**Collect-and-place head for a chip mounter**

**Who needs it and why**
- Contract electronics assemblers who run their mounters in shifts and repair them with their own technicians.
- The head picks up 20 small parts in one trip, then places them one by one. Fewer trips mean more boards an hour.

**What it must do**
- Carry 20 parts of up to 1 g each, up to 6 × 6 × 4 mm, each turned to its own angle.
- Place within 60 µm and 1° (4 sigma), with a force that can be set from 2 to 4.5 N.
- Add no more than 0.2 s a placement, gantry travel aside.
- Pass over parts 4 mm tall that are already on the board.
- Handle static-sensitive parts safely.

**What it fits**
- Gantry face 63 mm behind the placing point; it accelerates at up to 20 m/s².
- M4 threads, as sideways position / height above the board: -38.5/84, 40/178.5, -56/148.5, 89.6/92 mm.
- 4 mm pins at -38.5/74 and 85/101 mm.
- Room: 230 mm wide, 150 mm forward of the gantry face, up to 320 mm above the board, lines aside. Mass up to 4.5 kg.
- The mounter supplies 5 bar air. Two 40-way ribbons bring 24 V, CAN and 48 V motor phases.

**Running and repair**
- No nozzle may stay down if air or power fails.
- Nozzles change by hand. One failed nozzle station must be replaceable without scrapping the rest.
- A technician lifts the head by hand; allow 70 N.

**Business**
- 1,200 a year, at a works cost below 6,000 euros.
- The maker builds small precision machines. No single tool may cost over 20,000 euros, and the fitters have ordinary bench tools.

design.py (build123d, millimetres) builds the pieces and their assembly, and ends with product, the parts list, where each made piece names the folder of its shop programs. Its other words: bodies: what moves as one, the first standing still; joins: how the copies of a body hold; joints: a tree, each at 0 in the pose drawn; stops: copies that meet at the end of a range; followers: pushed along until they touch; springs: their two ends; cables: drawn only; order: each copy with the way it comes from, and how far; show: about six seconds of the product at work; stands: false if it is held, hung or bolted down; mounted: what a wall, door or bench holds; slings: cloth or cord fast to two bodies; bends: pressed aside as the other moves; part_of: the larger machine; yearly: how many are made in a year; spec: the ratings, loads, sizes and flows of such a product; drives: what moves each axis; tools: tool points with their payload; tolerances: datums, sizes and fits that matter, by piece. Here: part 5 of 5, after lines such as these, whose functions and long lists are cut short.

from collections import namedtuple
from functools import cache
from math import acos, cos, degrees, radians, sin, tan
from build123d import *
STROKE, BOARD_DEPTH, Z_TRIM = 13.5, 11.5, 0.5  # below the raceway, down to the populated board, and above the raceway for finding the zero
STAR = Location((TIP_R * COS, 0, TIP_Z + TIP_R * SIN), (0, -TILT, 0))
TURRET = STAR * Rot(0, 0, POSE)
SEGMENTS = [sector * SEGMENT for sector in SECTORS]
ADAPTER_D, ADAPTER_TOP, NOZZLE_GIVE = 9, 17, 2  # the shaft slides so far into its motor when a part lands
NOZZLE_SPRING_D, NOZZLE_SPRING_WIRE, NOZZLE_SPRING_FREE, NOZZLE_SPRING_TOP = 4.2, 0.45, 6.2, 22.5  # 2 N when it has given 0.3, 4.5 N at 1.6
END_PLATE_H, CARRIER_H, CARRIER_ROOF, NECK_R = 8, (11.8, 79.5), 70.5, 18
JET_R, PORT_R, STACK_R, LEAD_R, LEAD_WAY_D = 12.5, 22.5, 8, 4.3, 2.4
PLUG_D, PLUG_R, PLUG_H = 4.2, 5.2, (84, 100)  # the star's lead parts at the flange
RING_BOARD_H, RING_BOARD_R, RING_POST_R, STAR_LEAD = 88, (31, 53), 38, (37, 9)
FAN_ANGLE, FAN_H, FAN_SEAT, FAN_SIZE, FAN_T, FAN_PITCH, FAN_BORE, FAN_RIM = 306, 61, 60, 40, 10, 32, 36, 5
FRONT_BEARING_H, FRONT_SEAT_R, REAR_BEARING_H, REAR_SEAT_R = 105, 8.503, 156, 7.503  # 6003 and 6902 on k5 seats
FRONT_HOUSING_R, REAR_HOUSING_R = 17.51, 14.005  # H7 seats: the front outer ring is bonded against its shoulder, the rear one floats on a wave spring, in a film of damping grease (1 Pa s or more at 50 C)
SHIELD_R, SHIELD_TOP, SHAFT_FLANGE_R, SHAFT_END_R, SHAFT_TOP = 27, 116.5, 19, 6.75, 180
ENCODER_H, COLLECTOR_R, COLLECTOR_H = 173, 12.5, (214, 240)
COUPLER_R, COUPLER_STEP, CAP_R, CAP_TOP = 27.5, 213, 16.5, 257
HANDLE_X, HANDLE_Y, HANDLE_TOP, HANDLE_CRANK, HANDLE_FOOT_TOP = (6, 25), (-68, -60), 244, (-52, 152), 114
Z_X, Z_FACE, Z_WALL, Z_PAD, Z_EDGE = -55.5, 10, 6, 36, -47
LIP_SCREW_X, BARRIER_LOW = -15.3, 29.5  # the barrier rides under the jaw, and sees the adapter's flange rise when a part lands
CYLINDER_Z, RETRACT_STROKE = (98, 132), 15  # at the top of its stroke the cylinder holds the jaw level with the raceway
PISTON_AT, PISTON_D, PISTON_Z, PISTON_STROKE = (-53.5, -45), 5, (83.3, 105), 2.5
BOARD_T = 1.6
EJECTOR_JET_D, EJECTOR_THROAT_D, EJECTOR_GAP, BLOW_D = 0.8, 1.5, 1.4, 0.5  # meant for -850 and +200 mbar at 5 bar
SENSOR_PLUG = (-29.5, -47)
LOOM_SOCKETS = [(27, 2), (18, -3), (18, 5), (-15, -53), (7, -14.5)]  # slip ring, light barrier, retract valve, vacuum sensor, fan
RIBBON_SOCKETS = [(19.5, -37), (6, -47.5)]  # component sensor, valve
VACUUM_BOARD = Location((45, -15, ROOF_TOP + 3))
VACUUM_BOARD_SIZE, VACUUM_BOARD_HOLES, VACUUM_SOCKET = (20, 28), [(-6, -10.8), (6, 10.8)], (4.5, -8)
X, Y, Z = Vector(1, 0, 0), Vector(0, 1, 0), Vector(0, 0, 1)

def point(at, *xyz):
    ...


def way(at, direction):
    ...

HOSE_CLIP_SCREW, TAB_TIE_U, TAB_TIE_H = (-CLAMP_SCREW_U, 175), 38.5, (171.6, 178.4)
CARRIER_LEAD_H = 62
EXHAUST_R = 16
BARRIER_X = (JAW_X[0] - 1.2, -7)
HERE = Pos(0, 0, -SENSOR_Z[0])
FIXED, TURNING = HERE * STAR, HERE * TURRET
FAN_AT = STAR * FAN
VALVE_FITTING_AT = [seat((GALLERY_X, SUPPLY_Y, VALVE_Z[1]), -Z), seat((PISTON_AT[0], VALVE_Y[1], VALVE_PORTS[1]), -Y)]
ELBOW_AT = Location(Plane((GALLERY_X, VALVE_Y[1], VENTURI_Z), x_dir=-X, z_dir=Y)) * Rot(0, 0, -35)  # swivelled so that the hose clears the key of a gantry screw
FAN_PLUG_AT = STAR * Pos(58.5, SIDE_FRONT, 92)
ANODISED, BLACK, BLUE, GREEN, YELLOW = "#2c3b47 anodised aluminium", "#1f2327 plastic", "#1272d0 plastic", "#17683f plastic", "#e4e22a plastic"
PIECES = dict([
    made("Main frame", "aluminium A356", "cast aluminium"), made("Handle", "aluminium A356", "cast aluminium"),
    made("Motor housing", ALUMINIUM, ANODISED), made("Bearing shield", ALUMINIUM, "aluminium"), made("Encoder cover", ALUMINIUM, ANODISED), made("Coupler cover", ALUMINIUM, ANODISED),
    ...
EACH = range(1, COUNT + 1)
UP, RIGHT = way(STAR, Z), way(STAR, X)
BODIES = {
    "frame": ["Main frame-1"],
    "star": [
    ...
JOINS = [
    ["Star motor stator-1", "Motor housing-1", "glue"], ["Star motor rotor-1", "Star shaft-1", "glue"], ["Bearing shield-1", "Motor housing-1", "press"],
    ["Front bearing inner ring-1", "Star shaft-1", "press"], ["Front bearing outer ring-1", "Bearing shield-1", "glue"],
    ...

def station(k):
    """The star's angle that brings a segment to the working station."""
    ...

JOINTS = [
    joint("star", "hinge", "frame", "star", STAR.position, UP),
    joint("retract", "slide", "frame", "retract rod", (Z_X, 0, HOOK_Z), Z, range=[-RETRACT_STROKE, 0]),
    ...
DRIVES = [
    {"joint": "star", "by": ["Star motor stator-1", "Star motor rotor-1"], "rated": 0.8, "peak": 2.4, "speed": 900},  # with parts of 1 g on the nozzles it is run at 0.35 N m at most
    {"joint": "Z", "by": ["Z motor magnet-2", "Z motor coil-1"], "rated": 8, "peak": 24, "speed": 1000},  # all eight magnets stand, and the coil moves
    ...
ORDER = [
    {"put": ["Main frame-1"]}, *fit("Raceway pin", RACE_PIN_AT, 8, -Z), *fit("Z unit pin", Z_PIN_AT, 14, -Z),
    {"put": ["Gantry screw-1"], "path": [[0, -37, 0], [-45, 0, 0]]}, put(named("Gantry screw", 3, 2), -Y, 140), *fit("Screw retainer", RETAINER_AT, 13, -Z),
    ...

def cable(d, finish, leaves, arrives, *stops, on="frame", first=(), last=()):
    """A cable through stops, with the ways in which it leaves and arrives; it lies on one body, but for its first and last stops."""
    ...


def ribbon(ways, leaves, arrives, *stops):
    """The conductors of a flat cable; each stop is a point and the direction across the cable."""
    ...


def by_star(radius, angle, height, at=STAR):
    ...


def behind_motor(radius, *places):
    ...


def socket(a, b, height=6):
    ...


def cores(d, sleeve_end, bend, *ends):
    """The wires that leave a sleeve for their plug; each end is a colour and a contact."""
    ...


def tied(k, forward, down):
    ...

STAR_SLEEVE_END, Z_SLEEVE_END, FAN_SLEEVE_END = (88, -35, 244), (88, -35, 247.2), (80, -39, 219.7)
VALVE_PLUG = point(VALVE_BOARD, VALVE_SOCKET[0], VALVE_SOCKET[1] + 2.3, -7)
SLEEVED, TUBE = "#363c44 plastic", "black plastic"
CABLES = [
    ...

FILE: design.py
    # Slip ring: the fixed side, the lead down the shaft to its socket, and the lead from the star's plug to its board; each has four PTFE cores of 0.14 mm2, 0.7 across
    cable(4, SLEEVED, -UP, Y, *[by_star(*at) for at in ((10, -14, COLLECTOR_H[0]), (10, -14, 196), (14.5, -13, 180.5), (27, -11, 175.5), (TAB_TIE_U + 0.5, -8, 174.5))], (35, -22, 216), (51, -32, 220), tied(0, -2, 0), tied(1, 0, 0), (107, -23, 221), socket(*LOOM_SOCKETS[0])),
    cable(1.8, SLEEVED, -UP, -UP, *[by_star(LEAD_R, 180, h, TURRET) for h in (209, 190, PLUG_H[1])], on="star"),
    cable(1.8, SLEEVED, -UP, UP, *[by_star(*at, TURRET) for at in ((PLUG_R, 180, PLUG_H[0]), (PLUG_R, 180, CARRIER_ROOF), (PLUG_R - 0.2, 180, 68), (1.5, 0, CARRIER_LEAD_H + 0.3),
                                                                  *[(r, 0, CARRIER_LEAD_H) for r in (10, 14, 20)], (27, 0, 63.5), (35, 0, 71), (37, 4, 79), (*STAR_LEAD, RING_BOARD_H))], on="star"),
    # Light barrier, retract valve, vacuum sensor and fan
    cable(2, SLEEVED, -X, Y, (BARRIER_X[0], 0, BARRIER_LOW + 2), (-23, 0.4, 32), (-27.5, 4, 36), (-29.5, 6.5, 43), (-30.5, 10, 52), (-32, 17, 55), (-38, 22, 52), (-45, 24, 56), (-48, 24.5, 72), (-53, 27.5, 108), (-44, 28, 128),
          *behind_motor(36, (120, 140), (88, 146), (58, 154), (28, 163)), (31, 3, 201), (36, -18, 208), (51, -31, 216.5), tied(0, 0, 3), tied(1, 0, 3), (100.5, -23, 217), socket(*LOOM_SOCKETS[1], 3),
          first=["Z slider"] * 5),
    cable(2, SLEEVED, Z, Y, (Z_X - 2.5, -11, CYLINDER_Z[1] - 9), (-59, -8, 133), (-55.5, 1, 139), (-46, 7, 145), *behind_motor(33.5, (140, 143), (105, 153), (70, 157), (40, 167)),
          (25, 7, 213), (35, -12, 219), (50, -30, 223.5), tied(0, 0, -3), tied(1, 0, -3), (100.5, -23, 224.5), socket(*LOOM_SOCKETS[2])),
    cable(2, SLEEVED, UP, Y, point(STAR * VACUUM_BOARD, *VACUUM_SOCKET, BOARD_T + 3), (48.6, -23, 166), (53, -22, 170.5), (63, -17, 168), socket(*LOOM_SOCKETS[3], 3)),
    *[cable(1, colour, UP, UP, point(FAN_AT, 11 + k, FAN_SIZE / 2, 7), point(FAN_PLUG_AT, k - 2.5, -6.5, -5.5), point(FAN_PLUG_AT, k - 1, -2.5, 0)) for k, colour in enumerate((YELLOW, "red plastic", "black plastic"))],
    cable(4, SLEEVED, UP, X, point(FAN_PLUG_AT, 0, -2.5, 15), (61, -43, 168), (60.5, -44, 182), (53, -45, 194), (42.5, -45, 203), (39, -44, 215), (49, -42.5, 225), (63, -41, 223), tied(0, 2, 0), FAN_SLEEVE_END),
    *cores(1, FAN_SLEEVE_END, (89.5, -31, 209), *[(colour, socket(LOOM_SOCKETS[4][0] + 2 * k, LOOM_SOCKETS[4][1])) for k, colour in enumerate(("black", "yellow", "green"), -1)]),
    # Ribbons to the component sensor and to the valve
    *ribbon(6, -Y, -Z, (socket(*RIBBON_SOCKETS[0]), Z), ((98, -14, 183.5), Z), ((70, -22, 177), Z), ((47, -27, 172.5), Z), ((29.3, -21.5, 173), Z), ((27.5, 0, 175), UP), *[(at, UP) for at in behind_motor(33, (45, 134), (90, 133), (135, 133), (180, 134))],
            ((-35, -24, 149), (-2, -1, 2)), ((-31, -42, 136), (-3, -1, 1)), ((-29.4, -52.4, 117), -X), ((-29.2, -45.6, 99), -X), ((-31, -45.3, 70), -X), ((*SENSOR_PLUG, 29), -X)),
    *ribbon(6, -Y, X - Z, (socket(*RIBBON_SOCKETS[1]), Z), ((84, -13, 173), Z), ((67, -23, 171), Z), ((47, -26.5, 166.5), Z), ((31.5, -21, 166.5), Z), ((30.5, 0, 168.5), UP), *[(at, UP) for at in behind_motor(33, (45, 127), (90, 126), (125, 127))],
            ((-47, 19, 158), Z), ((-62, 16, 161), Z), ((-72, 6, 162), Z), ((-72, -12, 162), Z), ((-71, -34, 161.5), (0, -1, 3)), ((-75, -44, 157), (0, -3, 2)), ((-73, VALVE_PLUG.Y, 151.5), -Y),
            ((-65.5, VALVE_PLUG.Y, 150.3), -Y), (VALVE_PLUG, -Y)),
]


def placement(k, angle):
    """A segment comes to the station with its part turned, goes down until its nozzle gives, blows the part off and rises."""
    return [{"move": {"star": station(k), f"nozzle {k}": angle}, "seconds": 0.5}, {"move": {"Z": -BOARD_DEPTH}, "seconds": 0.3}, {"move": {"Z": -BOARD_DEPTH - 1, f"give {k}": 1}, "seconds": 0.1},
            {"move": {"valve": PISTON_STROKE}, "seconds": 0.1}, {"move": {"Z": 0, "valve": 0, f"give {k}": 0}, "seconds": 0.4}]


AIR_BAR = 5
product = {
    "name": "Rotary collect-and-place head with 20 segments",
    "yearly": 1200,
    "pieces": PIECES,
    "bodies": BODIES,
    "joins": JOINS,
    "joints": JOINTS,
    "drives": DRIVES,
    "followers": [{"joint": f"segment {k}", "between": [f"Follower bearing-{k}", "Raceway-1", "Z jaw-1"], "toward": -1} for k in EACH],  # the jaw's lip also pushes it down
    "springs": [{"copy": f"Nozzle spring-{k}", "from": [f"nozzle {k}", list(point(HERE * at, 0, 0, ADAPTER_TOP))], "to": [f"nozzle rotor {k}", list(point(HERE * at, 0, 0, NOZZLE_SPRING_TOP))]} for k, at in zip(EACH, SEGMENTS)],
    "bends": [["Hold-down ring-1", f"{name}-{k}"] for k in EACH for name in ("Segment body", "Segment carriage")],
    "stops": [{"joint": "Z", "at": -STROKE, "between": ["Z slider-1", "Z buffer-1"]}, {"joint": "Z", "at": Z_TRIM, "between": ["Z slider-1", "Z buffer-2"]}],
    "slings": [[f"Flexible lead-{k}", "star", f"segment {k}"] for k in EACH],  # its arch rolls and is never taut
    "tools": [{"on": "Nozzle-1", "at": list((HERE * SEGMENTS[0]).position), "payload_kg": 0.001}],  # each of the 20 nozzles carries as much
    # Supply, from the chip mounter through the two ribbon headers; its amplifiers and stop circuit are in its cabinet,
    # and its stop button cuts the 48 V phases and the retract valve, so that the cylinder's spring lifts Z.
    #   48 V phases, 6 A peak: amplifiers > headers > motor plug > star motor cable, Z motor cable
    #   24 V, 3 A: headers > fuse > slip ring cable, both ribbons, fan cable, retract valve cable (MOSFET on the distributor)
    #   5 V, 1 A: converter on the distributor > encoder boards > encoder cables; light barrier cable; vacuum board cable
    #   24 V, 1.4 A: slip ring > star plug > fuse on the star board > card sockets > H-bridge of each segment board > flexible lead > nozzle motor (20 x 0.06 A;
    #       each bridge limits its own to the peak of 0.18 A; all twenty starting together draw 3.6 A for half a millisecond)
    #   5 V, 0.035 A: converter on each segment board > its controller and transceiver; flexible lead > nozzle encoder
    #   24 V, 0.5 A: valve ribbon > H-bridge of the valve board > voice coil lead
    #   CAN: headers > valve ribbon, and slip ring > star lead > star board > 20 segment boards
    "cables": CABLES,
    "order": ORDER,
    "show": [{"move": {"retract": -RETRACT_STROKE}, "seconds": 0.3}, *placement(1, 90), *placement(2, -180), *placement(3, 270),
             {"move": {"star": station(13), "fan": 1440, **{f"nozzle {k}": 360 for k in EACH}}, "seconds": 2}],
    "stands": False,
    "mounted": ["Main frame-1"],
    "part_of": "chip mounter",
    "tolerances": {
        name: {"general": "ISO 2768-fH", "features": [{"at": [r, 0, h], "size": "JS6", "position": 0.02, "ra": 0.8} for r, h in (bearing_seat, (register, SHIELD_TOP - 2))]}
        for name, bearing_seat, register in (("Bearing shield", (FRONT_HOUSING_R, FRONT_BEARING_H + 5), SHIELD_R + 0.02), ("Motor housing", (REAR_HOUSING_R, REAR_BEARING_H + 3), SHIELD_R))
    },
    "spec": {
        "grams": 3500,  # an estimate
        "volts": 24,  # the phases of star and Z come at 48 V
        "loads": [{"on": "Handle-1", "newtons": 70, "way": [0, 0, 1], "at": list(point(HERE, sum(HANDLE_X) / 2, -55, HANDLE_TOP - 7))}, {"on": "Nozzle-1", "newtons": 4.5, "way": list(way(SEGMENTS[0], Z))},
                  {"in": "Valve body-1", "bar": AIR_BAR}],
        "flows": [
            {"of": "air", "bar": AIR_BAR, "in": list(point(FIXED, 0, 0, CAP_TOP - 2)), "out": list(point(TURNING, EXHAUST_R, 0, END_PLATE_H + 1)), "bore": 0.5},  # holding circuit, through the jets to the silencer
            {"of": "air", "bar": AIR_BAR, "in": list(point(HERE * VALVE_FITTING_AT[0], 0, 0, 2)), "out": list(point(HERE * VALVE_FITTING_AT[1], 0, 0, 2)), "open": {"valve": PISTON_STROKE}, "shut": {"valve": 0},
             "bore": BLOW_D},  # blowing a part off
            {"of": "air", "in": list(point(HERE * VALVE_FITTING_AT[1], 0, 0, 2)), "out": list(point(HERE * ELBOW_AT, 0, 0, 2)), "open": {"valve": -PISTON_STROKE}, "bore": 1},  # picking a part up
        ],
    },
}
